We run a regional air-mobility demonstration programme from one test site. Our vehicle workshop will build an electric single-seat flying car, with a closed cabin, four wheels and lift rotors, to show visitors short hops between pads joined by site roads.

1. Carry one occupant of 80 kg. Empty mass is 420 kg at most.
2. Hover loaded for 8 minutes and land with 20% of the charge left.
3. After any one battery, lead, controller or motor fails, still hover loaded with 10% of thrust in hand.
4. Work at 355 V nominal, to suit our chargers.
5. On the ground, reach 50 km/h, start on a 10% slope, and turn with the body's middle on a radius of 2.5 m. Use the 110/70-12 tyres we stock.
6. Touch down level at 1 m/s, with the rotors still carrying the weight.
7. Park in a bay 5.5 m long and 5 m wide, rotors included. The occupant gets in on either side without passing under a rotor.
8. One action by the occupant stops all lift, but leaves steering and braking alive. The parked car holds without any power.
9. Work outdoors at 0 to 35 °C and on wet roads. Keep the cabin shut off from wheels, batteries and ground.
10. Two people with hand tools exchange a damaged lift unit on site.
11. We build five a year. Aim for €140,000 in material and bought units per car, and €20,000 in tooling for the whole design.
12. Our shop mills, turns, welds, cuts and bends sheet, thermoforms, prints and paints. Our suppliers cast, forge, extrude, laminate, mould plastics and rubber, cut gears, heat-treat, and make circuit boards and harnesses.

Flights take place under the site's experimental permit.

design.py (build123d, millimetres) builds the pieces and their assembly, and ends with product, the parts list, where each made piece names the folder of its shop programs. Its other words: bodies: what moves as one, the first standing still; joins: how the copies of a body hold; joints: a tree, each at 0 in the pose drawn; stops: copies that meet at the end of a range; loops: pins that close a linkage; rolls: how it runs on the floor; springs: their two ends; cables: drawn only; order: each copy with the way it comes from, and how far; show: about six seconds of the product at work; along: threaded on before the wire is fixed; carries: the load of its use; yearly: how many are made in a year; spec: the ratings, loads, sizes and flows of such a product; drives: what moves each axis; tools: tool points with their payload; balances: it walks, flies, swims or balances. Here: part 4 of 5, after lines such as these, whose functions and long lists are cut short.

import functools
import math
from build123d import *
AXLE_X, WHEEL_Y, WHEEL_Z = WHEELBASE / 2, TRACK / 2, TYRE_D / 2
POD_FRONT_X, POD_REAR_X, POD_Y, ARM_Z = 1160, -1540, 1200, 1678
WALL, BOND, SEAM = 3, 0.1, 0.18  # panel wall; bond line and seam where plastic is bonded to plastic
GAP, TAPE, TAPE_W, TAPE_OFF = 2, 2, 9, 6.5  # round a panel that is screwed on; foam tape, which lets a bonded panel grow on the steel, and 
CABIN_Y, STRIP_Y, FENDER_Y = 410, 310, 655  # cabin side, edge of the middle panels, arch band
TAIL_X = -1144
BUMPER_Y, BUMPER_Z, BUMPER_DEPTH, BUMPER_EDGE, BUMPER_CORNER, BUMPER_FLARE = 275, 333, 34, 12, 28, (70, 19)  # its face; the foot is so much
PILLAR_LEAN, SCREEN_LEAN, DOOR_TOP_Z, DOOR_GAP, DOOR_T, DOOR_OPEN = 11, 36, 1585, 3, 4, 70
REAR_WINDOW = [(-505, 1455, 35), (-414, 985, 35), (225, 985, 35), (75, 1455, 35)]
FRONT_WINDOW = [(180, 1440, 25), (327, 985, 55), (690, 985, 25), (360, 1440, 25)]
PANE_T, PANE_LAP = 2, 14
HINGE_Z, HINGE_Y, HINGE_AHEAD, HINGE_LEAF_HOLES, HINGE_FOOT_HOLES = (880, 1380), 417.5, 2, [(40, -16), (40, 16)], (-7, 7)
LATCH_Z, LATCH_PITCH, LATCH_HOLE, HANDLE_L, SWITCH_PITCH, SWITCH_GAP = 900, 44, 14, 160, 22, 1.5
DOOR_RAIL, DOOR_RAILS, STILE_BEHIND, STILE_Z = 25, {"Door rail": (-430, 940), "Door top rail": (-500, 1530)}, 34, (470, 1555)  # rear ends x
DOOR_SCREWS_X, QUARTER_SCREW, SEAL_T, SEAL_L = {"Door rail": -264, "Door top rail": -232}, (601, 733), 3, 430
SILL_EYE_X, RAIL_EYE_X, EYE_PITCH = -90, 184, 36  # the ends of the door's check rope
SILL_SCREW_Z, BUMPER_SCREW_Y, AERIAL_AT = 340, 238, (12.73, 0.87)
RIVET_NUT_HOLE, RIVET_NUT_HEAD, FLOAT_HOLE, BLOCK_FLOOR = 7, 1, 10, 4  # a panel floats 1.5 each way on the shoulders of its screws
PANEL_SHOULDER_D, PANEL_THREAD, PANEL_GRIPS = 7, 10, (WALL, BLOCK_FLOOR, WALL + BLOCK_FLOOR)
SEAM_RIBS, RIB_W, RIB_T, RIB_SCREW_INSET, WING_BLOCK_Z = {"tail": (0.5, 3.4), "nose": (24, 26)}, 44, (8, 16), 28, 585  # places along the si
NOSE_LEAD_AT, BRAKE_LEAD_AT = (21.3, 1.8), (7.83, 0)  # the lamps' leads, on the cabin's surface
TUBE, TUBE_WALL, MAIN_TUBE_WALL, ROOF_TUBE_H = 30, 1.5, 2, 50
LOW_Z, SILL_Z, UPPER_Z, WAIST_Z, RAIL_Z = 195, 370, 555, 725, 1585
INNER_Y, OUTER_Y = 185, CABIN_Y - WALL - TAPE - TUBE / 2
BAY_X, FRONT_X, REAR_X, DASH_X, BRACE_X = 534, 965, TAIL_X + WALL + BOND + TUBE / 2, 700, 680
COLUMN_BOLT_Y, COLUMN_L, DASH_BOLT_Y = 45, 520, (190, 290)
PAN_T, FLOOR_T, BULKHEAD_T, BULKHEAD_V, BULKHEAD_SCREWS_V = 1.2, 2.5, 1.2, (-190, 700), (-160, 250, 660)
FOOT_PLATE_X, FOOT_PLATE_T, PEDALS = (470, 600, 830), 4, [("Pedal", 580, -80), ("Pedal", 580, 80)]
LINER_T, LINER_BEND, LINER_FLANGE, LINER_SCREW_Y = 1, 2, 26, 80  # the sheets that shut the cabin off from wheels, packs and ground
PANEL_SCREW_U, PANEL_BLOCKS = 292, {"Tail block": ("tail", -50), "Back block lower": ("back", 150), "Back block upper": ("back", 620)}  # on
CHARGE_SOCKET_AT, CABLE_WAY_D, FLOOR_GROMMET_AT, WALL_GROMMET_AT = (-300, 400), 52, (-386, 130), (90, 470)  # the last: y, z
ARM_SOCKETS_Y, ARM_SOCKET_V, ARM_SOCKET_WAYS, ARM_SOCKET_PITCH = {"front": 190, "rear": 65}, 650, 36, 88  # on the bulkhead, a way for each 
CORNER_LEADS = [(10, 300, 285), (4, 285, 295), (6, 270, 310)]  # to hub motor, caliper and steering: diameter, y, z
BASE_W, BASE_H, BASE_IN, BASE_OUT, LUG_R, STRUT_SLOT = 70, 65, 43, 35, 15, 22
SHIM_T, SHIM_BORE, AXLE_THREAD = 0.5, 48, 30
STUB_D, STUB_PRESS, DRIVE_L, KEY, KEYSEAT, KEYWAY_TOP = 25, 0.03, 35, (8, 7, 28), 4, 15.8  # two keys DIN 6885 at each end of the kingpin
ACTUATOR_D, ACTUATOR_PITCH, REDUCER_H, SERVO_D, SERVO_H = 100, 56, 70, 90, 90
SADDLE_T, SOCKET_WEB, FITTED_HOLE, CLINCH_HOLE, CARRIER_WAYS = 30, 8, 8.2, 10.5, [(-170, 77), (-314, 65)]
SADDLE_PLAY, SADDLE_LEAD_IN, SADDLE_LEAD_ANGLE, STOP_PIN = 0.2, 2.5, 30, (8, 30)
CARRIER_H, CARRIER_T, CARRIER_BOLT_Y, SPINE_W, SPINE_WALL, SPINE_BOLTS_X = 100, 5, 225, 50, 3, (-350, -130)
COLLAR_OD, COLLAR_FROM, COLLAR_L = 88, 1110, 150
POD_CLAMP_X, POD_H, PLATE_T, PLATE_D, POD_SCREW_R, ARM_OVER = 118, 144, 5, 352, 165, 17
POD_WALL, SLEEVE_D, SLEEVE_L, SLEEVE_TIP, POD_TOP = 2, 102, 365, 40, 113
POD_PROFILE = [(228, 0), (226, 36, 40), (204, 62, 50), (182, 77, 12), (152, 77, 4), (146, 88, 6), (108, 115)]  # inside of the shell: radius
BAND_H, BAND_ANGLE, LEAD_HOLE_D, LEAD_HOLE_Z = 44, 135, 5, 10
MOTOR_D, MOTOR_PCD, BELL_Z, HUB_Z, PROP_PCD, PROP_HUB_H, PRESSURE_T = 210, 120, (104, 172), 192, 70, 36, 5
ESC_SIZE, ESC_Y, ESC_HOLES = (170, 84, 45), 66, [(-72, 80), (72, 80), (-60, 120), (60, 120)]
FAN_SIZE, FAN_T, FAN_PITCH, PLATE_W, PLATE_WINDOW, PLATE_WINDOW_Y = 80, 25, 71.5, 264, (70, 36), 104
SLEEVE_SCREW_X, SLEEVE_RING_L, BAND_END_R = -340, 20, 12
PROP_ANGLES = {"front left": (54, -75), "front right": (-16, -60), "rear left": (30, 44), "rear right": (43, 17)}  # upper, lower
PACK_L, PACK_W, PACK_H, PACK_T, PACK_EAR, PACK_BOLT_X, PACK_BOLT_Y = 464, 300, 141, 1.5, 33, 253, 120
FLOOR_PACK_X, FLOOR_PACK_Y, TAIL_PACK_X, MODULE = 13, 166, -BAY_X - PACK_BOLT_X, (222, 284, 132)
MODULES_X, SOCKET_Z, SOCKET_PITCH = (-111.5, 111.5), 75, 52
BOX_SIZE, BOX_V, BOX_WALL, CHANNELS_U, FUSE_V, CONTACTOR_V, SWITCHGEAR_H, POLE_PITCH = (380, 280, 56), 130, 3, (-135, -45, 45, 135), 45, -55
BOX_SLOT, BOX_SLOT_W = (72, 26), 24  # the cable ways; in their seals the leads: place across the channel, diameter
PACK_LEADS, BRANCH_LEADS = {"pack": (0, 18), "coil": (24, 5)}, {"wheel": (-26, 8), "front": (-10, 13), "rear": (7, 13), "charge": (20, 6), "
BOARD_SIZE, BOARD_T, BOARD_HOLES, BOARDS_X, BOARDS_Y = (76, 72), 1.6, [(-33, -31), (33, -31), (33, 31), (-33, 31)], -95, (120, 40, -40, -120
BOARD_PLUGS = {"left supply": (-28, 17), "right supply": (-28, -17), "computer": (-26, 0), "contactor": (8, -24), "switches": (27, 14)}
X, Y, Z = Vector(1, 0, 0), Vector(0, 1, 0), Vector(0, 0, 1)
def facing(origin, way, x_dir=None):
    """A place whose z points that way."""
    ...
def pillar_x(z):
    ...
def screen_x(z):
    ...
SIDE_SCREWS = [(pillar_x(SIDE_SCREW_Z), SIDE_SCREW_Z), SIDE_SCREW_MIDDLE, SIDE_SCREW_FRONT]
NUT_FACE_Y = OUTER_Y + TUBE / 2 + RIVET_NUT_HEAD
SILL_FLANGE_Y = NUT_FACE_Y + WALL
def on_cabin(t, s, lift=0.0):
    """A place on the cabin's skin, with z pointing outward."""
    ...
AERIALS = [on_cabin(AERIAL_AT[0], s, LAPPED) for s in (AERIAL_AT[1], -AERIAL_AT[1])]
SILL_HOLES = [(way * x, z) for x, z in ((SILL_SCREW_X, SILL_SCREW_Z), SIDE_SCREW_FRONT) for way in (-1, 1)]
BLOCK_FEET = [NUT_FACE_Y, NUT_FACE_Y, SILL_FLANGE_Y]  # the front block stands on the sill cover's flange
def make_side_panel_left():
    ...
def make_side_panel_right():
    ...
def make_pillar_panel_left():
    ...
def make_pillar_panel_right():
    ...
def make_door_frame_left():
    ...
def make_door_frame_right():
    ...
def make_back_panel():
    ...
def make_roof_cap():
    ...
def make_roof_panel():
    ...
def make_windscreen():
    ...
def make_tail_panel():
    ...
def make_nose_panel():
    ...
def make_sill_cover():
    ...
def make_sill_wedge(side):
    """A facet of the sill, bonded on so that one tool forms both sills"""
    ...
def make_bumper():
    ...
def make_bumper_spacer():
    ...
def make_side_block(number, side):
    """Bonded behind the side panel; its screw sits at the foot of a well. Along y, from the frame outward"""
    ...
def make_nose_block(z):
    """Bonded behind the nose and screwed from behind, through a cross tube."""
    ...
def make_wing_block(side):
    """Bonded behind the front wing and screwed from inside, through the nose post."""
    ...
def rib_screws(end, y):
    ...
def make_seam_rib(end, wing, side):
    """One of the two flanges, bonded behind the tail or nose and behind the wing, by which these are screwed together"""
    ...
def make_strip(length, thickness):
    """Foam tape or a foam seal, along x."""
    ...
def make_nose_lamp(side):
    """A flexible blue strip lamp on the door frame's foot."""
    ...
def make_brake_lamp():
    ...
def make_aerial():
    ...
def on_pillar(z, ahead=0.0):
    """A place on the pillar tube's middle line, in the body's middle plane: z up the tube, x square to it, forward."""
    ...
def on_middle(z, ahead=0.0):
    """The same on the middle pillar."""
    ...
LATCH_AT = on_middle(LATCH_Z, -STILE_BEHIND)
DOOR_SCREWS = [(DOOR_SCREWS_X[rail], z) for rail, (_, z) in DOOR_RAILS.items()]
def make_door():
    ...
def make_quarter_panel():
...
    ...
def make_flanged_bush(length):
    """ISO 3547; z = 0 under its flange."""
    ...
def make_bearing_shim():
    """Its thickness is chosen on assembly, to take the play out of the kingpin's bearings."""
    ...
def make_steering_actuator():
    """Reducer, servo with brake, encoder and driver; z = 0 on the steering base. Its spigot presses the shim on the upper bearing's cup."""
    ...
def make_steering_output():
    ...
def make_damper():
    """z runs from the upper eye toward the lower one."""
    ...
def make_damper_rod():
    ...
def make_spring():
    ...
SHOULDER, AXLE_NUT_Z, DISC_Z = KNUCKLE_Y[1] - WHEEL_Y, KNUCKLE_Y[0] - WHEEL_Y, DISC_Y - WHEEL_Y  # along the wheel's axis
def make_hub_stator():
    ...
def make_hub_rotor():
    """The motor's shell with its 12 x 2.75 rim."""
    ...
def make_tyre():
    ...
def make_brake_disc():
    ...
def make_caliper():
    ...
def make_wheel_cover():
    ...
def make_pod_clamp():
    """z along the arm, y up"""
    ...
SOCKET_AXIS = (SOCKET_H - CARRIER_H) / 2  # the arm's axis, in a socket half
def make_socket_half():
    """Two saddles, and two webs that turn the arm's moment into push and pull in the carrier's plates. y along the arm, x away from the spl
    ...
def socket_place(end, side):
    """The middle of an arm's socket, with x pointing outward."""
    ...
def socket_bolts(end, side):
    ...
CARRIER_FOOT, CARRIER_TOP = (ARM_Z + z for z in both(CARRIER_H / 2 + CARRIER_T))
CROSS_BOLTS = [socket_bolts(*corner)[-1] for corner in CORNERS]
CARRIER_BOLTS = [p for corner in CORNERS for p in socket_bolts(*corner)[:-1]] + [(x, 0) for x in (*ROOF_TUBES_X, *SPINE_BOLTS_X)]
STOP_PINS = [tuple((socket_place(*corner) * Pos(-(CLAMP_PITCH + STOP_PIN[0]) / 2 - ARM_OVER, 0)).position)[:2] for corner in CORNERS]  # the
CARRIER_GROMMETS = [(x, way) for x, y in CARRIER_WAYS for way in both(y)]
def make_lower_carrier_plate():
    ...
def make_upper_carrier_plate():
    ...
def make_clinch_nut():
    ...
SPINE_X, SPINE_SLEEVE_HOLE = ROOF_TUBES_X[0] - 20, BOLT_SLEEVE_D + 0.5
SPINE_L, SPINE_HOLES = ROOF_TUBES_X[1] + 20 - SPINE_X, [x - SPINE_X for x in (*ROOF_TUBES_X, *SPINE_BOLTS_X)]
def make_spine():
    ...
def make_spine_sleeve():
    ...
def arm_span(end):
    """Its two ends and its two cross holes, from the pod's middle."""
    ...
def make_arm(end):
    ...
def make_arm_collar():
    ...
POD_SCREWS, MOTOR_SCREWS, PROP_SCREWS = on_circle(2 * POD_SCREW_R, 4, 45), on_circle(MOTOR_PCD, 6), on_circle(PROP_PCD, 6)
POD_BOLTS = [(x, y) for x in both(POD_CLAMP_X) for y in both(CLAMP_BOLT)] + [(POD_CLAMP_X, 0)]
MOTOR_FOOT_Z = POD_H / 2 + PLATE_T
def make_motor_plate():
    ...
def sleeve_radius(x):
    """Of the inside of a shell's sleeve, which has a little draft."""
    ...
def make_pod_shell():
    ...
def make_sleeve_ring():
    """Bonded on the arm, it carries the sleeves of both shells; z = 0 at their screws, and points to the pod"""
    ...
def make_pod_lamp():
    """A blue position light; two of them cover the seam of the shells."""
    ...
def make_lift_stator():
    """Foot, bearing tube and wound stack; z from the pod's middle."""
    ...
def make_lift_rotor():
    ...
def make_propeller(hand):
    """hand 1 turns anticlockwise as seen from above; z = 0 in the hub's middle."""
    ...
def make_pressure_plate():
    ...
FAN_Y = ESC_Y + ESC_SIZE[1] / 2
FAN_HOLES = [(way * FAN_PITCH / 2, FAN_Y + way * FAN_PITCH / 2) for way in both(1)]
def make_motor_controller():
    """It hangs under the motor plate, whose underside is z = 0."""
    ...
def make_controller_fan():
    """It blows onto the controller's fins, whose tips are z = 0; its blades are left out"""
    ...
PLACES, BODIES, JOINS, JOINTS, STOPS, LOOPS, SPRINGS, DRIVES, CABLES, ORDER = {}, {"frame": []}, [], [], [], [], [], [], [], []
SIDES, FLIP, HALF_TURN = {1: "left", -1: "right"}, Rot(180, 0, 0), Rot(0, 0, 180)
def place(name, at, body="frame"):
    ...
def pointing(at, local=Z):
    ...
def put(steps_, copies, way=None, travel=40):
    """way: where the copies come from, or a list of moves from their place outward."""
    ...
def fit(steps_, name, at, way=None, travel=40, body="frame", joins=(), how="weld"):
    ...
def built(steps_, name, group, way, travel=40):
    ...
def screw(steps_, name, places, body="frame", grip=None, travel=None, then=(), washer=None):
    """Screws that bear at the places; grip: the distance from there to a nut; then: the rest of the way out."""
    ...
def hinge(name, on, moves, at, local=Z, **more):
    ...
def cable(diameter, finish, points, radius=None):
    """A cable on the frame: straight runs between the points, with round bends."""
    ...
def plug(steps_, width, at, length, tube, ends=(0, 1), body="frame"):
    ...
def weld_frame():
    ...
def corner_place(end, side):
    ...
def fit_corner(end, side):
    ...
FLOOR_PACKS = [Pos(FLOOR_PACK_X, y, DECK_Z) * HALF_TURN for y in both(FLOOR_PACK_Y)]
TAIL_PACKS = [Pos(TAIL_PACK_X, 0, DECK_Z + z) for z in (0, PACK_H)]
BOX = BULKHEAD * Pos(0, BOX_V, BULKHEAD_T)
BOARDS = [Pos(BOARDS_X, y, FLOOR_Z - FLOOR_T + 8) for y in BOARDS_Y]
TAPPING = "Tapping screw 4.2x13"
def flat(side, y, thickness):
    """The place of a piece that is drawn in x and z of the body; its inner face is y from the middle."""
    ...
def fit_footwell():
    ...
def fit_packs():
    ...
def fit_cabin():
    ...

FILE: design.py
def fit_bulkhead():
    wall, rear, inside, socket = [], pointing(BOX), BOX * Pos(0, 0, BOX_WALL), BULKHEAD * facing(CHARGE_SOCKET_AT, -Z, Y)
    fit(wall, "Bulkhead", BULKHEAD)
    fit(wall, "Charge socket", socket, -rear)
    screw(wall, "Button screw M5x12", [socket * Pos(x, 0, 4) for x in both(SOCKET_PITCH / 2)], grip=4 + BULKHEAD_T)
    for p in ARM_SOCKETS.values():
        fit(wall, "Arm socket", BULKHEAD * Pos(*p, BULKHEAD_T), rear)
        screw(wall, "Button screw M5x12", [BULKHEAD * Pos(p[0] + u, p[1]) * FLIP for u in both(ARM_SOCKET_PITCH / 2)], grip=4 + BULKHEAD_T)
    ledge = fit(wall, "Bulkhead ledge", LEDGE, rear)
    for y in both(LEDGE_WAY[1]):
        at = LEDGE * Pos(LEDGE_WAY[0], y, LINER_T) * FLIP
        fit(wall, "Strap grommet", at, pointing(at), 15, joins=[ledge], how="press")
    fit(wall, "Ledge seal", LEDGE * Pos(0, 0, -LEDGE_SEAL[1]), pointing(LEDGE, -Z), joins=[ledge], how="glue")
    screw(wall, "Button screw M5x10", [BULKHEAD * Pos(*p) * FLIP for p in LEDGE_SCREWS], grip=BULKHEAD_T + LINER_T)
    case = fit(wall, "Distribution case", BOX, rear)
    for u, top in zip(CHANNELS_U, ("Branch seal", "Converter seal", "Converter seal", "Branch seal")):
        for name, way in (("Pack seal", -1), (top, 1)):
            seat = BOX * facing((u, way * BOX_SIZE[1] / 2, BOX_SLOT_W), Y * way, X)
            fit(wall, name, seat, pointing(seat), 15, joins=[case], how="press")
    for name, v in (("Fuse", FUSE_V), ("Contactor", CONTACTOR_V)):
        put(wall, [place(name, inside * Pos(u, v) * Rot(0, 0, 90)) for u in CHANNELS_U], rear, 60)
    screw(wall, "Button screw M5x12", [BOX * Pos(*p, -BULKHEAD_T) * FLIP for p in SWITCHGEAR_SCREWS])
    poles = [u + pole for u in CHANNELS_U for pole in both(POLE_PITCH / 2)]
    put(wall, [place("Copper link", inside * Pos(u, sum(LINK_HOLES_V) / 2, SWITCHGEAR_H) * Rot(0, 0, 90)) for u in poles], rear)
    screw(wall, "Button screw M6x12", [inside * Pos(u, v, SWITCHGEAR_H + 3) for u in poles for v in LINK_HOLES_V])
    fit(wall, "Distribution lid", BOX * Pos(0, 0, BOX_SIZE[2]), rear)
    screw(wall, TAPPING, [BOX * Pos(*p, BOX_SIZE[2] + 2) for p in LID_SCREWS])
    built(ORDER, "bulkhead", wall, -X, 400)
    screw(ORDER, TAPPING, [BULKHEAD * Pos(*p, BULKHEAD_T) for p in BULKHEAD_SCREWS])


def clamp_half(at, upper):
    return at * facing((0, 0, 0), X, Y) * (Rot() if upper else HALF_TURN)


def fit_carrier():
    """The bolts, class 12.9, go up into captive nuts, so that an arm is changed from the cabin. They stay slack until the arms lie on their stop pins, and are then drawn to 26 kN;
    the cross bolt through each arm is drawn in step with them, to 12 kN only."""
    lower, cover = fit(ORDER, "Lower carrier plate", Pos(0, 0, CARRIER_FOOT), Z), []
    for p in CARRIER_GROMMETS:
        fit(ORDER, "Carrier grommet", Pos(*p, CARRIER_FOOT), Z, 15, joins=[lower], how="press")
    for p in STOP_PINS:
        fit(ORDER, "Dowel 8x30", Pos(*p, CARRIER_FOOT), Z, 15, joins=[lower], how="press")
    fit(ORDER, "Spine", Pos(SPINE_X, 0, ARM_Z), Z)
    put(ORDER, [place("Spine sleeve", Pos(SPINE_X + x, 0, CARRIER_FOOT + CARRIER_T)) for x in SPINE_HOLES], Z, 120)
    for way in (-Z, Z):
        put(ORDER, [place("Socket half", socket_place(*corner) * facing(way * -SOCKET_AXIS, way.cross(X), way)) for corner in CORNERS], Z, 60)
    upper = fit(cover, "Upper carrier plate", Pos(0, 0, CARRIER_TOP - CARRIER_T))
    nuts = put(cover, [place("Clinch nut", Pos(*p, CARRIER_TOP)) for p in CARRIER_BOLTS + CROSS_BOLTS], Z, 15)
    JOINS.extend([nut, upper, "press"] for nut in nuts)  # clinched: the plate flows into an undercut, which isn't drawn
    built(ORDER, "upper carrier plate", cover, Z)
    on_tube = lambda p: any(abs(p[0] - x) < 1 for x in ROOF_TUBES_X)
    screw(ORDER, "Cap screw M8x170", [Pos(*p, CARRIER_FOOT - ROOF_TUBE_H) * FLIP for p in CARRIER_BOLTS if on_tube(p)], washer="Washer M8")
    screw(ORDER, "Cap screw M8x120", [Pos(*p, CARRIER_FOOT) * FLIP for p in CARRIER_BOLTS if not on_tube(p)], travel=195, then=[X * 1600], washer="Washer M8")


def rotor_place(end, side, level):
    """level 0 is the upper rotor; the lower one hangs upside down."""
    return Pos(arm_place(end, side).position) * Rot(0, 0, PROP_ANGLES[f"{end} {SIDES[side]}"][level])


def fit_arm(end, side):
    name, pod, group = f"{end} {SIDES[side]}", arm_place(end, side), []
    arm, shells = fit(group, f"{end.capitalize()} arm", pod), []
    if end == "front":
        fit(group, "Arm collar", pod * facing((-COLLAR_FROM, 0, 0), -X), pointing(pod, -X), 550, joins=[arm], how="glue")
    ring = pod * facing((SLEEVE_SCREW_X, 0, 0), X, Z)
    fit(group, "Sleeve ring", ring, pointing(ring), 500, joins=[arm], how="glue")
    for level, flip in enumerate((Rot(), FLIP)):
        at, motor, rotor = pod * flip, [], f"{name} {('upper', 'lower')[level]} rotor"
        for x in both(POD_CLAMP_X):
            fit(group, "Pod clamp", clamp_half(pod * Pos(x, 0, 0), not level), pointing(at), 60)
        fit(motor, "Motor plate", at * Pos(0, 0, POD_H / 2))
        fit(motor, "Motor controller", at * Pos(0, 0, POD_H / 2), -pointing(at))
        screw(motor, "Button screw M5x12", [at * Pos(*p, MOTOR_FOOT_Z) for p in ESC_HOLES])
        fins = at * Pos(0, 0, POD_H / 2 - ESC_SIZE[2])
        fit(motor, "Controller fan", fins * Pos(0, FAN_Y), -pointing(at))
        screw(motor, "Button screw M4x35", [fins * Pos(*p, -FAN_T) * FLIP for p in FAN_HOLES])
        parts = put(motor, [place("Lift motor stator", at), place("Lift motor bell", rotor_place(end, side, level) * flip, rotor)], pointing(at))
        screw(motor, "Cap screw M8x16", [at * Pos(*p, POD_H / 2) * FLIP for p in MOTOR_SCREWS])
        built(group, f"{rotor} motor", motor, pointing(at), 80)
        hinge(rotor, "frame", rotor, Pos(pod.position))
        DRIVES.append({"joint": rotor, "by": parts, "rated": 60, "peak": 90, "speed": 15300})
    screw(group, "Cap screw M8x170", [pod * Pos(*p, MOTOR_FOOT_Z) for p in POD_BOLTS], grip=2 * MOTOR_FOOT_Z)
    for at in (pod, pod * FLIP):
        shells.append(fit(group, "Pod shell", at, pointing(at), 220))
        screw(group, "Button screw M4x8", [at * Pos(*p, MOTOR_FOOT_Z + POD_WALL) for p in POD_SCREWS])
        screw(group, TAPPING, [at * Pos(SLEEVE_SCREW_X, 0, sleeve_radius(SLEEVE_SCREW_X) + POD_WALL + 0.04)])
    for flip in (Rot(), FLIP):
        at = pod * flip * Rot(0, 0, BAND_ANGLE / 2)
        fit(group, "Pod lamp", at, pointing(at, X), 60, joins=shells[:1], how="glue")  # to the upper shell only, so that the pod opens
    built(ORDER, f"{name} arm", group, pointing(pod, X), 600)
    screw(ORDER, "Cap screw M8x120", [Pos(*socket_bolts(end, side)[-1], CARRIER_FOOT) * FLIP], travel=195, then=[X * 1600], washer="Washer M8")

def hand_of(end, side, level):
    """1: anticlockwise as seen from above. Neighbours turn against each other, and so do the two of a pod."""
    return (-side if end == "front" else side) * (-1 if level else 1)


def fit_propellers():
    for end, side in CORNERS:
        for level, flip in enumerate((Rot(), FLIP)):
            at, body = rotor_place(end, side, level), f"{end} {SIDES[side]} {('upper', 'lower')[level]} rotor"
            way, hub = pointing(flip), at * flip * Pos(0, 0, HUB_Z + PROP_HUB_H)
            fit(ORDER, "Propeller CCW" if hand_of(end, side, level) > 0 else "Propeller CW", at * Pos(way * (HUB_Z + PROP_HUB_H / 2)), way, body=body)
            fit(ORDER, "Pressure plate", hub, way, body=body)
            screw(ORDER, "Cap screw M8x55", [hub * Pos(*p, PRESSURE_T) for p in PROP_SCREWS], body)


def stick(name, tube, side, point, way, off):
    """A strip on a tube's outer face, about a point of its middle line; off: toward the front or the top, if above 0."""
    square = Vector(abs(way.Z), 0, abs(way.X))
    return fit(ORDER, name, facing(point + square * (off * TAPE_OFF) + Y * (side * (OUTER_Y + END)), Y * side, way), Y * side, 15, joins=[tube], how="glue")


def fit_cabin_sides(frame):
    panels, on_rail, on_screen = {}, lambda x: Vector(x, 0, RAIL_Z), Vector(screen_x(1160), 0, 1160)
    for side, word in SIDES.items():
        sill_, out, outside = Rot() if side > 0 else HALF_TURN, Y * side, lambda x, z, y: facing((x, side * y, z), Y * side)
        tape = lambda length, tube, *where: stick(f"Bonding tape {length}", frame[tube][side], side, *where)
        for tube, p in zip(("Rear pillar tube", "Rear stay", "Sill post", "Rear pillar tube", "Front stay"), (*SIDE_SCREWS, *SILL_HOLES[:2])):
            fit(ORDER, "Rivet nut M5", outside(*p, OUTER_Y + END), out, 20, joins=[frame[tube][side]], how="press")
        fit(ORDER, "Side liner", flat(side, OUTER_Y + END, LINER_T), out)
        screw(ORDER, TAPPING, [outside(p.X, p.Z, OUTER_Y + END + LINER_T) for p in SIDE_LINER_SCREWS])
        cover = fit(ORDER, "Sill cover", sill_, out, 260)
        screw(ORDER, f"Panel screw M5x{WALL + PANEL_THREAD}", [outside(*p, SILL_FLANGE_Y) for p in SILL_HOLES[:2]])
        fit(ORDER, f"Sill wedge {word}", Pos(), out, 20, joins=[cover], how="glue")
        tapes = [tape(600, "Rear pillar tube", pillar(1120), PILLAR_WAY, -1), tape(120, "Roof rail", on_rail(-540), X, 1)]
        rear = fit(ORDER, f"Pillar panel {word}", Pos(), out, 150, joins=tapes, how="glue")
        tapes = [tape(600, "Roof rail", on_rail(-130), X, 1), tape(120, "Roof rail", on_rail(260), X, 1), tape(900, "Screen pillar tube", on_screen, SCREEN_WAY, 1),
                 tape(120, "Nose post", Vector(FRONT_X, 0, 685), Z, 1)]
        front = fit(ORDER, f"Door frame {word}", Pos(), out, 150, joins=tapes, how="glue")
        fit(ORDER, f"Nose lamp {word}", Pos(), pointing(on_cabin(NOSE_LEAD_AT[0], side * NOSE_LEAD_AT[1])), 20, joins=[front], how="glue")
        switch = Pos(0, side * OUTER_Y, 0) * on_middle(LATCH_Z, END) * facing((0, 0, 0), X, Z * side)
        fit(ORDER, "Door switch", switch, pointing(switch), 20)
        screw(ORDER, TAPPING, [switch * Pos(x, 0, 6) for x in both(SWITCH_PITCH / 2)])
        tapes = [tape(900, "Middle pillar tube", middle(1080), MIDDLE_WAY, 1), tape(120, "Roof rail", on_rail(210), X, -1), tape(900, "Screen pillar tube", on_screen, SCREEN_WAY, -1)]
        group = []
        quarter = fit(group, "Quarter panel", flat(side, CABIN_Y - WALL, WALL))
        fit(group, "Front pane", flat(side, CABIN_Y - WALL - PANE_T, PANE_T), -out, 20, joins=[quarter], how="glue")
        built(ORDER, f"{word} quarter panel", group, out, 60)
        JOINS.extend([quarter, copy, "glue"] for copy in tapes)
        screw(ORDER, "Button screw M5x12", [outside(*QUARTER_SCREW, CABIN_Y)])
        fit(ORDER, "Nut M5", outside(*QUARTER_SCREW, CABIN_Y - WALL - LINER_T) * FLIP, [-out * 40, Z * 300, -out * 120, X * 700])
        for tube, *where in (("Rear pillar tube", pillar(1130), PILLAR_WAY, 1), ("Roof rail", on_rail(-200), X, -1), *(("Middle pillar tube", middle(z), MIDDLE_WAY, -1) for z in (800, 1260))):
            stick("Door seal", frame[tube][side], side, *where)
        panels[side] = rear, front
    return panels


def hang_on_bulkhead(name, skin, travel):
    """The back panel covers the fuses and contactors, the tail panel two packs."""
    group, blocks = [], {block: v for block, (on, v) in PANEL_BLOCKS.items() if on == skin}
    shell = fit(group, name, Pos())
    for block in blocks:
        for word in SIDES.values():
            fit(group, f"{block} {word}", Pos(), X, 60, joins=[shell], how="glue")
    for word in SIDES.values() if skin in SEAM_RIBS else ():
        fit(group, f"Tail rib {word}", Pos(), X - Z * 0.6, 60, joins=[shell], how="glue")
    built(ORDER, name.lower(), group, -X, travel)
    for side in SIDES:
        screw(ORDER, TAPPING, [BULKHEAD * Pos(-side * PANEL_SCREW_U, v) * FLIP for v in blocks.values()], travel=200, then=[Y * side * 400])
    return shell


def fit_skin(cabin_sides):
    pillars, frames = zip(*cabin_sides.values())
    back = hang_on_bulkhead("Back panel", "back", 200)
    fit(ORDER, "Brake lamp", Pos(), -X, 20, joins=[back], how="glue")
    fit(ORDER, "Roof cap", Pos(), Z, 100, joins=pillars, how="glue")
    roof = fit(ORDER, "Roof panel", Pos(), Z, 100, joins=frames, how="glue")
    for at in AERIALS:
        fit(ORDER, "Aerial", at * Pos(0, 0, 0.05), Z, 20, joins=[roof], how="glue")
    hang_on_bulkhead("Tail panel", "tail", 650)
    bumper = facing((TAIL_X, 0, 0), -X, -Y)
    put(ORDER, [place("Bumper spacer", bumper * Pos(y, LOW_Z)) for y in both(BUMPER_SCREW_Y)], -X)
    fit(ORDER, "Bumper", bumper, -X, 60)
    screw(ORDER, "Cap screw M6x80", [bumper * Pos(y, LOW_Z, BUMPER_DEPTH + SEAM / 2) for y in both(BUMPER_SCREW_Y)], grip=BUMPER_DEPTH + SEAM / 2 + WALL + BOND + TUBE)
    group = []
    nose_ = fit(group, "Nose panel", Pos())
    for word, z in NOSE_BLOCKS.items():
        fit(group, f"Nose block {word}", Pos(), -X, 60, joins=[nose_], how="glue")
    for word in SIDES.values():
        fit(group, f"Nose rib {word}", Pos(), -X - Z * 0.3, 60, joins=[nose_], how="glue")
    built(ORDER, "nose", group, X, 300)
    for z, wall in zip(NOSE_BLOCKS.values(), (TUBE_WALL, MAIN_TUBE_WALL)):
        screw(ORDER, TAPPING, [facing((FRONT_X + END - wall, 0, z), -X)], travel=45, then=[Z * (305 - z), X * 140, Y * 800])
    for side, word in SIDES.items():
        group = []
        skin = fit(group, f"Side panel {word}", Pos())
        for piece in (*(f"Side block {where}" for where in SIDE_BLOCKS), "Wing block", "Rear wing rib", "Front wing rib"):
            fit(group, f"{piece} {word}", Pos(), -Y * side, 60, joins=[skin], how="glue")
        built(ORDER, f"{word} side panel", group, Y * side, 300)
        for (x, z), y in zip(SIDE_SCREWS, BLOCK_FEET):
            screw(ORDER, f"Panel screw M5x{y + BLOCK_FLOOR - NUT_FACE_Y + PANEL_THREAD:g}", [facing((x, side * (y + BLOCK_FLOOR), z), Y * side)], travel=260)
        screw(ORDER, "Tapping screw 4.2x45", [facing((FRONT_X, side * (OUTER_Y - END), WING_BLOCK_Z), -Y * side)], travel=60, then=[X * 50, -Z * 480])
        screw(ORDER, "Tapping screw 4.2x19", [facing(p, -Y * side) for end in SEAM_RIBS for p in rib_screws(end, side * (CABIN_Y - RIB_T[0]))], then=[-Z * 480])


def fit_door(side, pillar_panel):
    name, out, group, inner = f"{SIDES[side]} door", Y * side, [], CABIN_Y - WALL
    hinges = [Pos(0, side * HINGE_Y, 0) * on_pillar(z, HINGE_AHEAD) * (Rot() if side > 0 else FLIP) for z in HINGE_Z]
    tubes, lying = {}, lambda tube: Pos(0, side * (inner - DOOR_RAIL / 2), 0) * TUBES[tube]["at"]
    for tube in ("Door stile", *DOOR_RAILS):
        tubes[tube] = fit(group, tube, lying(tube), -X if tubes else None, 20, name, list(tubes.values())[:1])
    for tube, copy in tubes.items():
        plug(group, DOOR_RAIL, lying(tube), TUBES[tube]["length"], copy, (0,) if tube in DOOR_RAILS else (0, 1), name)
    door = fit(group, "Door", flat(side, inner, DOOR_T), out, 20, name, tubes.values(), "glue")
    screw(group, TAPPING, [facing((x, side * (inner + DOOR_T), z), out) for x, z in DOOR_SCREWS], name)
    fit(group, "Rear pane", flat(side, inner - PANE_T, PANE_T), -out, 40, name, [door], "glue")
    eyes = Pos(SILL_EYE_X, side * OUTER_Y, SILL_Z + END), Pos(RAIL_EYE_X, side * (inner - DOOR_RAIL / 2), DOOR_RAILS["Door rail"][1] - DOOR_RAIL / 2) * FLIP
    for steps_, at, body in zip((ORDER, group), eyes, ("frame", name)):
        fit(steps_, "Pad eye", at, pointing(at), 30, body)
        screw(steps_, TAPPING, [at * Pos(x, 0, 2) for x in both(EYE_PITCH / 2)], body)
    first, last = (list((at * Pos(0, 0, 13)).position) for at in eyes)
    # The check rope, 3 mm steel, 795 between its eyes, takes a hand's push on the open door just before the hinges' heels land
    # Its slack is drawn as one bend, and its thimbles are left out
    CABLES.append({"d": 3, "finish": "steel", "through": [["frame", first, [1, 0, 0]], [name, [RAIL_EYE_X + 20, last[1], SILL_Z + 90], [0.5, 0, 1]], [name, last, [0, 0, 1]]]})
    pairs = [put(group, [place("Hinge foot", at), place("Hinge leaf", at, name)], out, 60) for at in hinges]
    screw(group, "Button screw M5x16", [at * facing((x, inner + DOOR_T + 4 - HINGE_Y, z), Y) for at in hinges for x, z in HINGE_LEAF_HOLES], name, 4 + DOOR_T)
    built(ORDER, name, group, out, 100)
    way_out = lambda height, inward=130: [-out * inward, Z * (1400 - height), X * 1400]  # through the windscreen's opening
    at, latch = facing(LATCH_AT.position + out * (inner - DOOR_RAIL), -out, MIDDLE_WAY * -side), f"{name} latch"
    lock = put(ORDER, [place("Latch case", at, name), place("Latch cam", at, latch)], way_out(LATCH_Z, 150))
    screw(ORDER, "Button screw M4x35", [at * Pos(u, 0, LATCH_OUT) * FLIP for u in both(LATCH_PITCH / 2)], name)
    fit(ORDER, "Door handle", at, out, 30, latch)
    screw(ORDER, "Button screw M4x12", [at * Pos(0, 0, HANDLE_SEAT) * FLIP], latch)
    for foot, height in zip(hinges, HINGE_Z):
        screw(ORDER, TAPPING, [foot * facing((END - HINGE_AHEAD + 3, OUTER_Y - HINGE_Y, z), X) for z in HINGE_FOOT_HOLES], travel=14, then=way_out(height))
    hinge(name, "frame", name, hinges[0], range=[0, DOOR_OPEN], after={latch: 90}, holds_by=pairs[1])
    STOPS.append({"joint": name, "at": DOOR_OPEN, "between": [pairs[0][1], pillar_panel]})
    hinge(latch, name, latch, at, holds_by=lock)


FRAME = weld_frame()
WHEELS = [fit_corner(*corner) for corner in CORNERS]
fit_footwell()
fit_packs()
fit_cabin()
fit_carrier()
fit_bulkhead()
CABIN_SIDES = fit_cabin_sides(FRAME)
for corner_ in CORNERS:
    fit_arm(*corner_)
fit_skin(CABIN_SIDES)
for side_ in SIDES:
    fit_door(side_, CABIN_SIDES[side_][0])
fit(ORDER, "Windscreen", Pos(), X, 200, joins=[front for _, front in CABIN_SIDES.values()], how="glue")
fit_propellers()


# ======== Wiring
ORANGE, LEAD = "orange rubber", "black rubber"


def in_box(u, v, w=24):
    return (BOX * Pos(u, v, w)).position


def on_board(rail, plug_):
    return (BOARDS[rail] * Pos(*BOARD_PLUGS[plug_], BOARD_T + 10)).position


def hop(diameter, start, finish, z):
    """A lead that rises from one plug, runs at the height z, and drops into another."""
    start, finish = Vector(start), Vector(finish)
    cable(diameter, LEAD, [start, (start.X, start.Y, z), (finish.X, finish.Y, z), finish])


def behind(y, z, w=24):
    """w behind the bulkhead, or behind its plane."""
    return Vector(pillar_x(z) - (END + BULKHEAD_T + w) / math.cos(math.radians(PILLAR_LEAN)), y, z)


def wire_pack(pack):
    """Flat braids, 4 x 20: the modules in series, and the service plug in the far one's lead."""
    at, over, (far, near) = lambda *p: (pack * Pos(*p)).position, PACK_T + MODULE[2] - 6, MODULES_X
    tab, end_face = MODULE[0] / 2 - 15, near + MODULE[0] / 2
    cable(4, ORANGE, [at(far + tab, 35, over), at(near - tab, 35, over)])
    cable(4, ORANGE, [at(x, 0, z) for x, z in ((-end_face - 4.5, SOCKET_Z + 14), (-end_face - 4.5, over), (end_face + 4.5, over), (end_face + 4.5, SOCKET_Z + 14))], 12)
    for way in both(1):
        cable(4, ORANGE, [at(way * end_face, -6, SOCKET_Z), at(way * (PACK_L / 2 - 4), -6, SOCKET_Z)])


def wire_pod(end, side, level):
    """From its way of the arm's socket to a lift motor. Gives that way's place across the bulkhead."""
    pod, (u, v), x = arm_place(end, side) * (FLIP if level else Rot()), ARM_SOCKETS[end, side], CARRIER_WAYS[end == "rear"][0]
    at, inner, outer = lambda *p: (pod * Pos(*p)).position, arm_span(end)[0] - 50, ESC_Y + ESC_SIZE[1]
    mouth = at(inner, 16, 0)
    u += math.copysign(ARM_SOCKET_WAYS / 2, at(inner, 0, 0).Y - mouth.Y)
    plug_, bend = (in_box(u, v - BOX_V, w) for w in (-20, -70))
    cable(13, ORANGE, [plug_, bend, (bend.X, bend.Y, 1545), (x, mouth.Y, 1545), (x, mouth.Y, ARM_Z), mouth, at(186, 16, 0), at(186, ESC_Y + 40, 52), at(ESC_SIZE[0] / 2, ESC_Y + 40, 52)])
    for lead in (-8, 0, 8):
        cable(6, LEAD, [at(lead, ESC_Y, 52), at(lead, 15, 52), at(lead, 15, MOTOR_FOOT_Z)])
    cable(3, LEAD, [at(0, outer, 55), at(0, 180, 55), at(0, 195, LEAD_HOLE_Z), at(0, POD_PROFILE[0][0] + POD_WALL, LEAD_HOLE_Z)])
    cable(3, LEAD, [at(20, outer, 52), at(20, outer + 12, 52), at(20, outer + 12, 15), at(20, FAN_Y + FAN_SIZE / 2, 15)])
    return u


def wire_rail(k, pack):
    """A pack feeds the upper rotor of one pod and the lower of the opposite one, which turn against each other, and one wheel."""
    u, side, inner = CHANNELS_U[k], 1 if k < 2 else -1, k in (1, 2)
    foot, head, wall, unit_top = CONTACTOR_V - CONTACTOR_SIZE[0] / 2, FUSE_V + FUSE_SIZE[0] / 2, BOX_SIZE[1] / 2 + 10, PAN_Z + CASES["Converter"][2]
    way = {name: u + across_ for name, (across_, _) in (PACK_LEADS | BRANCH_LEADS).items()}
    branch = lambda name, *rest: cable(BRANCH_LEADS[name][1], ORANGE, [in_box(way[name], head), *rest])
    socket = (pack * Pos(PACK_L / 2 + 22, 0, SOCKET_Z)).position
    cable(PACK_LEADS["pack"][1], ORANGE, [socket, behind(socket.Y, socket.Z), behind(-u, socket.Z + 150), in_box(u, foot)])
    for end, to, level, layer in (("front", side, k % 2, 9), ("rear", -side, 1 - k % 2, 24 if side > 0 else 39)):
        start, finish = way[end], wire_pod(end, to, level)
        branch(end, in_box(start, 240), in_box(start, 290, layer), in_box(start + (finish - start) * 0.76, 430, layer), in_box(finish, 475, 19), in_box(finish, ARM_SOCKET_V - BOX_V - 20, 19))
    y, lane = side * (350 if inner else 257), 228 if inner else 212
    down = [behind(y, 268, 12), (380, y, 268), (380, side * 320, unit_top + 16), (380, side * 320, unit_top)] if inner else [behind(y, 300, 12), (-400, y, 270), (-400, y, unit_top)]
    branch("wheel", in_box(way["wheel"], wall), in_box(way["wheel"], lane, 6), in_box(-y, lane, 6), *down)
    (socket_u, socket_v), lane = CHARGE_SOCKET_AT, CHARGE_SOCKET_AT[1] - BOX_V + 7 * (k - 1.5)
    branch("charge", in_box(way["charge"], 210), in_box(way["charge"], lane, 46), in_box(socket_u, lane, 46), in_box(socket_u, lane, 4 - BULKHEAD_T))
    if inner:
        branch("converter", in_box(way["converter"], wall), in_box(way["converter"], 195, 36), in_box(-side * 225, 195, 36), behind(side * 225, 330, 46), (-470, side * 106, 290), (-470, side * 106, unit_top))
    plug_, (y, z) = on_board(k, "contactor"), WALL_GROMMET_AT
    y += 8 * (1.5 - k)
    cable(PACK_LEADS["coil"][1], LEAD, [plug_, (plug_.X, plug_.Y, z), (-340, y, z), behind(y, z, 6), behind(-way["coil"], 640, 6), in_box(way["coil"], -200), in_box(way["coil"], foot)])


def wire_24_volts(side):
    """A fuse box, fed by its converter and the battery, feeds the computer, the four stop boards and two opposite wheels' brakes and steering."""
    (length, width, height), (hole_x, hole_y), unit_top = CASES["Fuse box"], FLOOR_GROMMET_AT, PAN_Z + CASES["Converter"][2]
    x, z = FLOOR_UNITS[1][1], FLOOR_Z + 28
    down = lambda lane, to: [(x - length / 2, side * (hole_y + lane), z), (hole_x, side * (hole_y + lane), z), (hole_x, side * (hole_y + lane), to)]
    cable(8, LEAD, down(4.5, unit_top))
    turn, over = 332 - side * 12, 263 - side * 5
    cable(8, LEAD, [*down(-13.5, 290), (-320, side * 5, 290), (turn, side * 5, 290), (turn, 70, 290), (turn, 70, PAN_Z + CASES["Backup battery"][2])])
    cable(7, LEAD, [*down(-4.5, over), (-300, side * 5, over), (298, side * 5, over), (298, -side * 257, over), (350, -side * 257, over), (350, -side * 257, unit_top)])
    if side > 0:  # the battery's charging lead
        lane = hole_x + 12
        cable(4, LEAD, [(x - length / 2, hole_y, z - 12), (lane, hole_y, z - 12), (lane, hole_y, 305), (-320, 0, 305), (365, 0, 305), (365, 70, 305), (365, 70, PAN_Z + CASES["Backup battery"][2])])
    cable(7, LEAD, [*down(13.5, 325), (-350, side * 257, 325), (-350, side * 257, unit_top)])
    cable(5, LEAD, [(x, side * (hole_y - width / 2), z - 10), (x, side * CASES["Flight computer"][1] / 2, z - 10)])
    for k in range(len(BOARDS)):
        hop(4, (x - 10, side * hole_y + 12 * (1.5 - k), FLOOR_Z + height), on_board(k, f"{SIDES[side]} supply"), FLOOR_Z + 68 - side * 4)
    key = [(-5, 295, 410)] if side > 0 else [(45, 265, 410), (45, -295, 410)]
    cable(3, LEAD, [*key, (x + 20, side * 295, 410), (x + 20, side * (hole_y + width / 2), 410)])


def wire_corner(end, side):
    name, corner, ahead = f"{end} {SIDES[side]}", corner_place(end, side), 1 if end == "front" else -1
    inward, start = -ahead * side, 450 if end == "front" else -440  # inward: toward the cabin, along the corner's x
    stop = lambda body, point, way: [body, list((corner * Pos(point)).position), list(pointing(corner, Vector(way).normalized()))]
    base, knuckle, servo = f"{name} steering base", f"{name} knuckle", (KINGPIN * Pos(inward * SERVO_D / 2, 0, BASE_H + REDUCER_H + 20)).position
    for (diameter, y, z), rest in zip(CORNER_LEADS, (
            [stop(base, (inward * 100, 415, 258), (-inward * 0.3, 1, -0.3)), stop(knuckle, (inward * 8, WHEEL_Y + AXLE_NUT_Z - AXLE_THREAD - 2, WHEEL_Z), (-inward, 0.25, 0))],
            [stop(base, (90, 390, 275), (0.2 - inward * 0.3, 1, -0.1)), stop(knuckle, (92, 500, 222), Y)],
            [stop(base, (inward * 170, 350, 490), (-inward * 0.3, 1, 0.3)), stop(base, servo, (-inward, 0, 0))])):
        top = [["frame", [start, side * y, PAN_Z + 45], [0, 0, 1]], ["frame", [start + ahead * (z - PAN_Z - 45), side * y, z], [ahead, 0, 0]]]
        CABLES.append({"d": diameter, "finish": LEAD, "through": [*top, stop("frame", (inward * 250, y, z), (-inward, 0, 0)), *rest]})


def wire_controls():
    (_, x, _), (length, _, height), (hole_x, hole_y) = FLOOR_UNITS[0], CASES["Flight computer"], FLOOR_GROMMET_AT
    rear, front, low = x - length / 2, x + length / 2, FLOOR_Z + 6  # the flight computer's two ends
    on_firewall = lambda z, y: (FIREWALL * Pos(down_firewall(z), -y, 7)).position
    for k in range(len(BOARDS)):
        hop(4, (front - 30, 12.5 * (1.5 - k), FLOOR_Z + height), on_board(k, "computer"), FLOOR_Z + 56)
        plug_ = on_board(k, "switches")
        cable(3, LEAD, [(5 + 6 * k, 265, 436), (5 + 6 * k, plug_.Y, 436), (plug_.X, plug_.Y, 436), plug_])
    cable(4, LEAD, [(35, 265, 418), (35, 3, 418), (front, 3, 418)])
    cable(4, LEAD, [(80, -310, 418), (35, -310, 418), (35, -3, 418), (front, -3, 418)])
    cable(4, LEAD, [(rear, 10, 420), (-345, 10, 420), (hole_x - 14, 60, 435), (hole_x - 14, hole_y, 435), (hole_x - 14, hole_y, 240), (hole_x + 6, 0, 240), (310, 0, 240), (320, -90, 200), (355, -90, 200)])
    (_, pedal_x, pedal_y), under = PEDALS[0], PAN_Z + 15
    cable(4, LEAD, [(425, pedal_y, under), (pedal_x, pedal_y, under), (pedal_x, pedal_y, FOOTWELL_Z)])
    cable(4, LEAD, [(pedal_x, y, FOOTWELL_Z + 12) for y in both(45)])
    cable(5, LEAD, [(front, 30, low), (front + 20, 30, low), (front + 20, 366, low), on_firewall(FLOOR_Z + 2, 366), on_firewall(DASH_Z + 8, 366), (DASH_X, 366, DASH_Z + 12), (DASH_X, DASH_BOLT_Y[1] + 15, DASH_Z + 12)])
    cable(4, LEAD, [(DASH_X, y, DASH_Z + 12) for y in (DASH_BOLT_Y[0] - 15, COLUMN_BOLT_Y + 15)])
    down = lambda y, port, z: [behind(y, 1535, -38), behind(y, z, -38), (-352, math.copysign(290, y), z), (-352, port, z), (rear, port, z)]
    lamp = on_cabin(*BRAKE_LEAD_AT)
    cable(3, LEAD, [lamp.position, (lamp * Pos(0, 0, -70)).position, (-720, 100, 1535), *down(340, 20, low + 5)])
    for side, aerial in zip(SIDES, AERIALS):
        cable(3, LEAD, [aerial.position, (aerial * Pos(0, 0, -220)).position, *down(side * 350, side * 30, low)])
        on_pillar_ = lambda along, y: (on_middle(LATCH_Z, END + 3) * Pos(0, side * y, along)).position
        cable(3, LEAD, [on_pillar_(-18, 370), on_pillar_(-100, 370), on_pillar_(-250, 358), on_firewall(500, side * 358), on_firewall(FLOOR_Z + 9, side * 358),
                        (front + 12, side * 358, low + 7), (front + 12, side * 40, low + 7), (front, side * 40, low + 7)])
        lamp = on_cabin(NOSE_LEAD_AT[0], side * NOSE_LEAD_AT[1])
        cable(3, LEAD, [lamp.position, (lamp * Pos(0, 0, -35)).position, (930, side * 345, 660), (610, side * 345, 660), (430, side * 320, 330), (430, side * 320, PAN_Z + 45)])
        (bolt_x, bolt_y), screw_v = next(p for p in socket_bolts("rear", 1) if abs(p[0] - ROOF_TUBES_X[0]) > 60), BULKHEAD_SCREWS_V[-1] - BOX_V
        lug = bolt_x, side * (bolt_y + 7)
        cable(4, "tin", [(*lug, CARRIER_FOOT - 9.6), (*lug, 1515), behind(side * LEDGE_WAY[1], 1515, LEDGE_WAY[0]), in_box(-side * LEDGE_WAY[1], screw_v, LEDGE_WAY[0]), in_box(-side * (OUTER_Y - 4), screw_v, 3)])


for rail_, pack_ in enumerate((FLOOR_PACKS[1], *TAIL_PACKS, FLOOR_PACKS[0])):
    wire_pack(pack_)
    wire_rail(rail_, pack_)
for side_ in SIDES:
    wire_24_volts(side_)
for corner_ in CORNERS:
    wire_corner(*corner_)
wire_controls()


def copies(name, piece):
    return [at * piece for at in PLACES[name]]


if __name__ == "__main__":
    assembly = Compound(children=[
        *copies("Rear cross tube", make_frame_tube("Rear cross tube")),  # Rear cross tube
        *copies("Longeron", make_frame_tube("Longeron")),  # Longeron
        *copies("Front cross tube", make_frame_tube("Front cross tube")),  # Front cross tube
        *copies("Inner cross tube", make_frame_tube("Inner cross tube")),  # Inner cross tube
        *copies("Outrigger", make_frame_tube("Outrigger")),  # Outrigger
        *copies("Sill tube", make_frame_tube("Sill tube")),  # Sill tube
        *copies("Rear pillar tube", make_frame_tube("Rear pillar tube")),  # Rear pillar tube
        *copies("Front stay", make_frame_tube("Front stay")),  # Front stay
        *copies("Sill post", make_frame_tube("Sill post")),  # Sill post
        *copies("Door sill tube", make_frame_tube("Door sill tube")),  # Door sill tube
        *copies("Rear stay", make_frame_tube("Rear stay")),  # Rear stay
        *copies("Nose post", make_frame_tube("Nose post")),  # Nose post
        *copies("Waist rail", make_frame_tube("Waist rail")),  # Waist rail
        *copies("Screen pillar tube", make_frame_tube("Screen pillar tube")),  # Screen pillar tube
        *copies("Roof rail", make_frame_tube("Roof rail")),  # Roof rail
        *copies("Knee", make_frame_tube("Knee")),  # Knee
        *copies("Middle pillar tube", make_frame_tube("Middle pillar tube")),  # Middle pillar tube
        *copies("Harness tube", make_frame_tube("Harness tube")),  # Harness tube
        *copies("Seat tube", make_frame_tube("Seat tube")),  # Seat tube
        *copies("Dash tube", make_frame_tube("Dash tube")),  # Dash tube
        *copies("Upper cross tube", make_frame_tube("Upper cross tube")),  # Upper cross tube
        *copies("Rear upper rail", make_frame_tube("Rear upper rail")),  # Rear upper rail
        *copies("Front upper rail", make_frame_tube("Front upper rail")),  # Front upper rail
        *copies("Brace", make_frame_tube("Brace")),  # Brace
        *copies("Roof cross tube", make_frame_tube("Roof cross tube")),  # Roof cross tube
        *copies("Crush sleeve", make_crush_sleeve()),  # Crush sleeve
        *copies("Post sleeve", make_post_sleeve()),  # Post sleeve
        *copies("Roof sleeve", make_roof_sleeve()),  # Roof sleeve
        *copies("Threaded sleeve", make_threaded_sleeve()),  # Threaded sleeve
        *copies("Wishbone post", make_wishbone_post()),  # Wishbone post
        *copies("Strut bracket", make_strut_bracket()),  # Strut bracket
        *copies("Cable bracket", make_cable_bracket()),  # Cable bracket
        *copies("Cable grommet", make_cable_grommet()),  # Cable grommet

        *copies("Tube plug 30", tube_plug(TUBE)),  # Tube plug 30
        *copies("Wishbone", make_wishbone()),  # Wishbone
        *copies("Wishbone bush", make_flanged_bush(12)),  # Wishbone bush
        *copies("Damper", make_damper()),  # Damper
        *copies("Damper rod", make_damper_rod()),  # Damper rod
        *copies("Spring", make_spring()),  # Spring
        *copies("Steering base", make_steering_base()),  # Steering base
        *copies("Flanged bush", make_flanged_bush(17)),  # Flanged bush
        *copies("Shaft seal", make_shaft_seal()),  # Shaft seal
        *copies("Bearing cup", make_bearing_cup()),  # Bearing cup
        *copies("Kingpin", make_kingpin()),  # Kingpin
        *copies("Bearing cone", make_bearing_cone()),  # Bearing cone
        *copies("Bearing shim", make_bearing_shim()),  # Bearing shim
        *copies("Steering actuator", make_steering_actuator()),  # Steering actuator
        *copies("Steering output", make_steering_output()),  # Steering output
        *copies("Key 8x7", make_key(*KEY)),  # Key 8x7
        *copies("Knuckle", make_knuckle()),  # Knuckle
        *copies("Kingpin washer", make_kingpin_washer()),  # Kingpin washer
        *copies("Hub motor stator", make_hub_stator()),  # Hub motor stator
        *copies("Hub motor shell", make_hub_rotor()),  # Hub motor shell
        *copies("Tyre", make_tyre()),  # Tyre
        *copies("Brake disc", make_brake_disc()),  # Brake disc
        *copies("Axle nut", make_nut(20)),  # Axle nut
        *copies("Brake caliper", make_caliper()),  # Brake caliper
        *copies("Wheel cover", make_wheel_cover()),  # Wheel cover
        *copies("Belly pan", make_belly_pan()),  # Belly pan
        *copies("Wheel controller", make_case(CASES["Wheel controller"], 7)),  # Wheel controller
        *copies("Converter", make_case(CASES["Converter"], 7)),  # Converter
        *copies("Backup battery", make_case(CASES["Backup battery"])),  # Backup battery
        *copies("Rangefinder", make_case(CASES["Rangefinder"])),  # Rangefinder
        *copies("Foot plate", make_foot_plate()),  # Foot plate
        *copies("Toe board", make_folded(*toe_board_blank())),  # Toe board
        *copies("Footwell wall", make_footwell_wall()),  # Footwell wall
        *copies("Heel board", make_folded(*heel_board_blank())),  # Heel board
        *copies("Firewall", make_folded(*firewall_blank())),  # Firewall
        *copies("Dash shelf", make_folded(*dash_shelf_blank())),  # Dash shelf
        *copies("Lower bulkhead", make_folded(*lower_bulkhead_blank())),  # Lower bulkhead
        *copies("Side liner", make_side_liner()),  # Side liner
        *copies("Pedal", make_pedal()),  # Pedal
        *copies("Pack tray", make_pack_tray()),  # Pack tray
        *copies("Pack end", make_pack_end()),  # Pack end
        *copies("Pack rim", make_pack_rim()),  # Pack rim
        *copies("Pack vent", make_pack_vent()),  # Pack vent
        *copies("Vent nut", make_vent_nut()),  # Vent nut
        *copies("Pack gasket", make_pack_gasket()),  # Pack gasket
        *copies("Service plug", make_service_plug()),  # Service plug
        *copies("Cell module", make_cell_module()),  # Cell module
        *copies("Pack cover", make_pack_cover()),  # Pack cover
        *copies("Pack socket", make_pack_socket()),  # Pack socket
        *copies("Pack spacer", make_pack_spacer()),  # Pack spacer
        *copies("Cabin floor", make_cabin_floor()),  # Cabin floor
        *copies("Wall grommet", make_lead_grommet("Wall grommet")),  # Wall grommet
        *copies("Left floor grommet", make_lead_grommet("Left floor grommet")),  # Left floor grommet
        *copies("Right floor grommet", make_lead_grommet("Right floor grommet")),  # Right floor grommet
        *copies("Flight computer", make_case(CASES["Flight computer"], 7)),  # Flight computer
        *copies("Fuse box", make_case(CASES["Fuse box"])),  # Fuse box
        *copies("Flight stick", make_flight_stick()),  # Flight stick
        *copies("Standoff", make_standoff()),  # Standoff
        *copies("Stop board", make_stop_board()),  # Stop board
        *copies("Seat", make_seat()),  # Seat
        *copies("Hand wheel", make_hand_wheel()),  # Hand wheel
        *copies("Display", make_display()),  # Display
        *copies("Switch box", make_switch_box()),  # Switch box
        *copies("Lower carrier plate", make_lower_carrier_plate()),  # Lower carrier plate
        *copies("Carrier grommet", make_edge_grommet(CARRIER_T)),  # Carrier grommet
        *copies("Spine", make_spine()),  # Spine
        *copies("Spine sleeve", make_spine_sleeve()),  # Spine sleeve
        *copies("Socket half", make_socket_half()),  # Socket half
        *copies("Upper carrier plate", make_upper_carrier_plate()),  # Upper carrier plate
        *copies("Clinch nut", make_clinch_nut()),  # Clinch nut
        *copies("Bulkhead", make_bulkhead()),  # Bulkhead
        *copies("Bulkhead ledge", make_folded(*bulkhead_ledge_blank())),  # Bulkhead ledge
        *copies("Strap grommet", make_lead_grommet("Strap grommet")),  # Strap grommet
        *copies("Ledge seal", make_ledge_seal()),  # Ledge seal
        *copies("Charge socket", make_pack_socket()),  # Charge socket
        *copies("Distribution case", make_distribution_case()),  # Distribution case
        *copies("Arm socket", make_arm_socket()),  # Arm socket
        *copies("Pack seal", make_box_seal(PACK_LEADS.values())),  # Pack seal
        *copies("Branch seal", make_box_seal(list(BRANCH_LEADS.values())[:-1])),  # Branch seal
        *copies("Converter seal", make_box_seal(BRANCH_LEADS.values())),  # Converter seal
        *copies("Fuse", make_switchgear(FUSE_SIZE, -1)),  # Fuse
        *copies("Contactor", make_switchgear(CONTACTOR_SIZE, 1)),  # Contactor
        *copies("Copper link", make_copper_link()),  # Copper link
        *copies("Distribution lid", make_distribution_lid()),  # Distribution lid
        *copies("Sill cover", make_sill_cover()),  # Sill cover
        *copies("Sill wedge left", make_sill_wedge(1)),  # Sill wedge left
        *copies("Sill wedge right", make_sill_wedge(-1)),  # Sill wedge right
        *copies("Rivet nut M5", make_rivet_nut()),  # Rivet nut M5
        *copies("Bonding tape 120", make_strip(120, TAPE)),  # Bonding tape 120
        *copies("Bonding tape 600", make_strip(600, TAPE)),  # Bonding tape 600
        *copies("Bonding tape 900", make_strip(900, TAPE)),  # Bonding tape 900
        *copies("Door seal", make_strip(SEAL_L, SEAL_T)),  # Door seal
        *copies("Pillar panel left", make_pillar_panel_left()),  # Pillar panel left
        *copies("Door frame left", make_door_frame_left()),  # Door frame left
        *copies("Nose lamp left", make_nose_lamp(1)),  # Nose lamp left
        *copies("Pillar panel right", make_pillar_panel_right()),  # Pillar panel right
        *copies("Door frame right", make_door_frame_right()),  # Door frame right
        *copies("Nose lamp right", make_nose_lamp(-1)),  # Nose lamp right
        *copies("Front arm", make_arm("front")),  # Front arm
        *copies("Arm collar", make_arm_collar()),  # Arm collar
        *copies("Sleeve ring", make_sleeve_ring()),  # Sleeve ring
        *copies("Pod clamp", make_pod_clamp()),  # Pod clamp
        *copies("Motor plate", make_motor_plate()),  # Motor plate
        *copies("Motor controller", make_motor_controller()),  # Motor controller
        *copies("Controller fan", make_controller_fan()),  # Controller fan
        *copies("Lift motor stator", make_lift_stator()),  # Lift motor stator
        *copies("Lift motor bell", make_lift_rotor()),  # Lift motor bell
        *copies("Pod shell", make_pod_shell()),  # Pod shell
        *copies("Pod lamp", make_pod_lamp()),  # Pod lamp
        *copies("Rear arm", make_arm("rear")),  # Rear arm
        *copies("Back panel", make_back_panel()),  # Back panel
        *copies("Back block lower left", make_panel_block("Back block lower", 1)),  # Back block lower left
        *copies("Back block lower right", make_panel_block("Back block lower", -1)),  # Back block lower right
        *copies("Back block upper left", make_panel_block("Back block upper", 1)),  # Back block upper left
        *copies("Back block upper right", make_panel_block("Back block upper", -1)),  # Back block upper right
        *copies("Brake lamp", make_brake_lamp()),  # Brake lamp
        *copies("Roof cap", make_roof_cap()),  # Roof cap
        *copies("Roof panel", make_roof_panel()),  # Roof panel
        *copies("Aerial", make_aerial()),  # Aerial
        *copies("Tail panel", make_tail_panel()),  # Tail panel
        *copies("Tail block left", make_panel_block("Tail block", 1)),  # Tail block left
        *copies("Tail block right", make_panel_block("Tail block", -1)),  # Tail block right
        *copies("Bumper spacer", make_bumper_spacer()),  # Bumper spacer
        *copies("Bumper", make_bumper()),  # Bumper
        *copies("Nose panel", make_nose_panel()),  # Nose panel
        *copies("Nose block lower", make_nose_block(NOSE_BLOCKS["lower"])),  # Nose block lower
        *copies("Nose block upper", make_nose_block(NOSE_BLOCKS["upper"])),  # Nose block upper
        *copies("Side panel left", make_side_panel_left()),  # Side panel left
        *copies("Side block rear left", make_side_block(0, 1)),  # Side block rear left
        *copies("Side block middle left", make_side_block(1, 1)),  # Side block middle left
        *copies("Side block front left", make_side_block(2, 1)),  # Side block front left
        *copies("Side panel right", make_side_panel_right()),  # Side panel right
        *copies("Side block rear right", make_side_block(0, -1)),  # Side block rear right
        *copies("Side block middle right", make_side_block(1, -1)),  # Side block middle right
        *copies("Side block front right", make_side_block(2, -1)),  # Side block front right
        *copies("Wing block left", make_wing_block(1)),  # Wing block left
        *copies("Wing block right", make_wing_block(-1)),  # Wing block right
        *copies("Tail rib left", make_seam_rib("tail", False, 1)),  # Tail rib left
        *copies("Tail rib right", make_seam_rib("tail", False, -1)),  # Tail rib right
        *copies("Nose rib left", make_seam_rib("nose", False, 1)),  # Nose rib left
        *copies("Nose rib right", make_seam_rib("nose", False, -1)),  # Nose rib right
        *copies("Rear wing rib left", make_seam_rib("tail", True, 1)),  # Rear wing rib left
        *copies("Rear wing rib right", make_seam_rib("tail", True, -1)),  # Rear wing rib right
        *copies("Front wing rib left", make_seam_rib("nose", True, 1)),  # Front wing rib left
        *copies("Front wing rib right", make_seam_rib("nose", True, -1)),  # Front wing rib right
        *copies("Quarter panel", make_quarter_panel()),  # Quarter panel
        *copies("Door", make_door()),  # Door
        *copies("Rear pane", make_pane(REAR_WINDOW)),  # Rear pane
        *copies("Front pane", make_pane(FRONT_WINDOW)),  # Front pane
        *copies("Door rail", make_frame_tube("Door rail")),  # Door rail
        *copies("Door top rail", make_frame_tube("Door top rail")),  # Door top rail
        *copies("Door stile", make_frame_tube("Door stile")),  # Door stile
        *copies("Tube plug 25", tube_plug(DOOR_RAIL)),  # Tube plug 25
        *copies("Pad eye", make_pad_eye()),  # Pad eye
        *copies("Hinge foot", make_hinge_foot()),  # Hinge foot
        *copies("Hinge leaf", make_hinge_leaf()),  # Hinge leaf
        *copies("Latch case", make_latch_case()),  # Latch case
        *copies("Latch cam", make_latch_cam()),  # Latch cam
        *copies("Door handle", make_door_handle()),  # Door handle
        *copies("Door switch", make_door_switch()),  # Door switch
        *copies("Windscreen", make_windscreen()),  # Windscreen
        *copies("Propeller CW", make_propeller(-1)),  # Propeller CW
        *copies("Pressure plate", make_pressure_plate()),  # Pressure plate
        *copies("Propeller CCW", make_propeller(1)),  # Propeller CCW
        *copies("Button screw M4x12", make_button_screw(4, 12)),  # Button screw M4x12
        *copies("Button screw M4x35", make_button_screw(4, 35)),  # Button screw M4x35
        *copies("Button screw M4x8", make_button_screw(4, 8)),  # Button screw M4x8
        *copies("Button screw M5x10", make_button_screw(5, 10)),  # Button screw M5x10
        *copies("Button screw M5x12", make_button_screw(5, 12)),  # Button screw M5x12
        *copies("Button screw M5x16", make_button_screw(5, 16)),  # Button screw M5x16
        *copies("Button screw M5x20", make_button_screw(5, 20)),  # Button screw M5x20
        *copies("Button screw M6x12", make_button_screw(6, 12)),  # Button screw M6x12
        *copies("Cap screw M3x6", make_cap_screw(3, 6)),  # Cap screw M3x6
        *copies("Cap screw M6x80", make_cap_screw(6, 80)),  # Cap screw M6x80
        *copies("Cap screw M8x120", make_cap_screw(8, 120)),  # Cap screw M8x120
        *copies("Cap screw M8x16", make_cap_screw(8, 16)),  # Cap screw M8x16
        *copies("Cap screw M8x170", make_cap_screw(8, 170)),  # Cap screw M8x170
        *copies("Cap screw M8x190", make_cap_screw(8, 190)),  # Cap screw M8x190
        *copies("Cap screw M8x20", make_cap_screw(8, 20)),  # Cap screw M8x20
        *copies("Cap screw M8x45", make_cap_screw(8, 45)),  # Cap screw M8x45
        *copies("Cap screw M8x40", make_cap_screw(8, 40)),  # Cap screw M8x40
        *copies("Cap screw M8x55", make_cap_screw(8, 55)),  # Cap screw M8x55
        *copies("Nut M5", make_nut(5)),  # Nut M5
        *copies("Nut M6", make_nut(6)),  # Nut M6
        *copies("Nut M8", make_nut(8)),  # Nut M8
        *copies("Shoulder screw 10x100", make_shoulder_screw(100)),  # Shoulder screw 10x100
        *copies("Shoulder screw 10x40", make_shoulder_screw(40)),  # Shoulder screw 10x40
        *copies("Tapping screw 4.2x13", make_tapping_screw(13)),  # Tapping screw 4.2x13
        *copies("Tapping screw 4.2x19", make_tapping_screw(19)),  # Tapping screw 4.2x19
        *copies("Tapping screw 4.2x45", make_tapping_screw(45)),  # Tapping screw 4.2x45
        *copies("Panel screw M5x13", make_panel_screw(PANEL_GRIPS[0])),  # Panel screw M5x13
        *copies("Panel screw M5x14", make_panel_screw(PANEL_GRIPS[1])),  # Panel screw M5x14
        *copies("Panel screw M5x17", make_panel_screw(PANEL_GRIPS[2])),  # Panel screw M5x17
        *copies("Washer M8", sleeve(*WASHERS["Washer M8"])),  # Washer M8
        *copies("Washer M10", sleeve(*WASHERS["Washer M10"])),  # Washer M10
        *copies("Washer M20", sleeve(*WASHERS["Washer M20"])),  # Washer M20
        *copies("Dowel 8x30", make_dowel(*STOP_PIN)),  # Dowel 8x30
    ])

ALU, ALU_SHEET, ALU_HARD, STEEL, SHAFT_STEEL = "aluminium 6061-T6", "aluminium 5052-H32", "aluminium 7075-T6", "structural steel S355", "alloy steel 42CrMo4"
WHITE, BLACK, GREY, TINTED, BLUE = "#f2f3f5 paint", "#0c0d10 paint", "#2c3038 paint", "#08090c plastic", "#1f8fe8 plastic"


def made(material, finish, *names):
    return {name: {"folder": name.lower().replace(" ", "_"), "material": material, "finish": finish} for name in names}


def bought(what, grams, finish, material="aluminium", threads=None):
    return {"bought": what, "grams": grams, "finish": finish, "material": material, **({"threads": threads} if threads else {})}
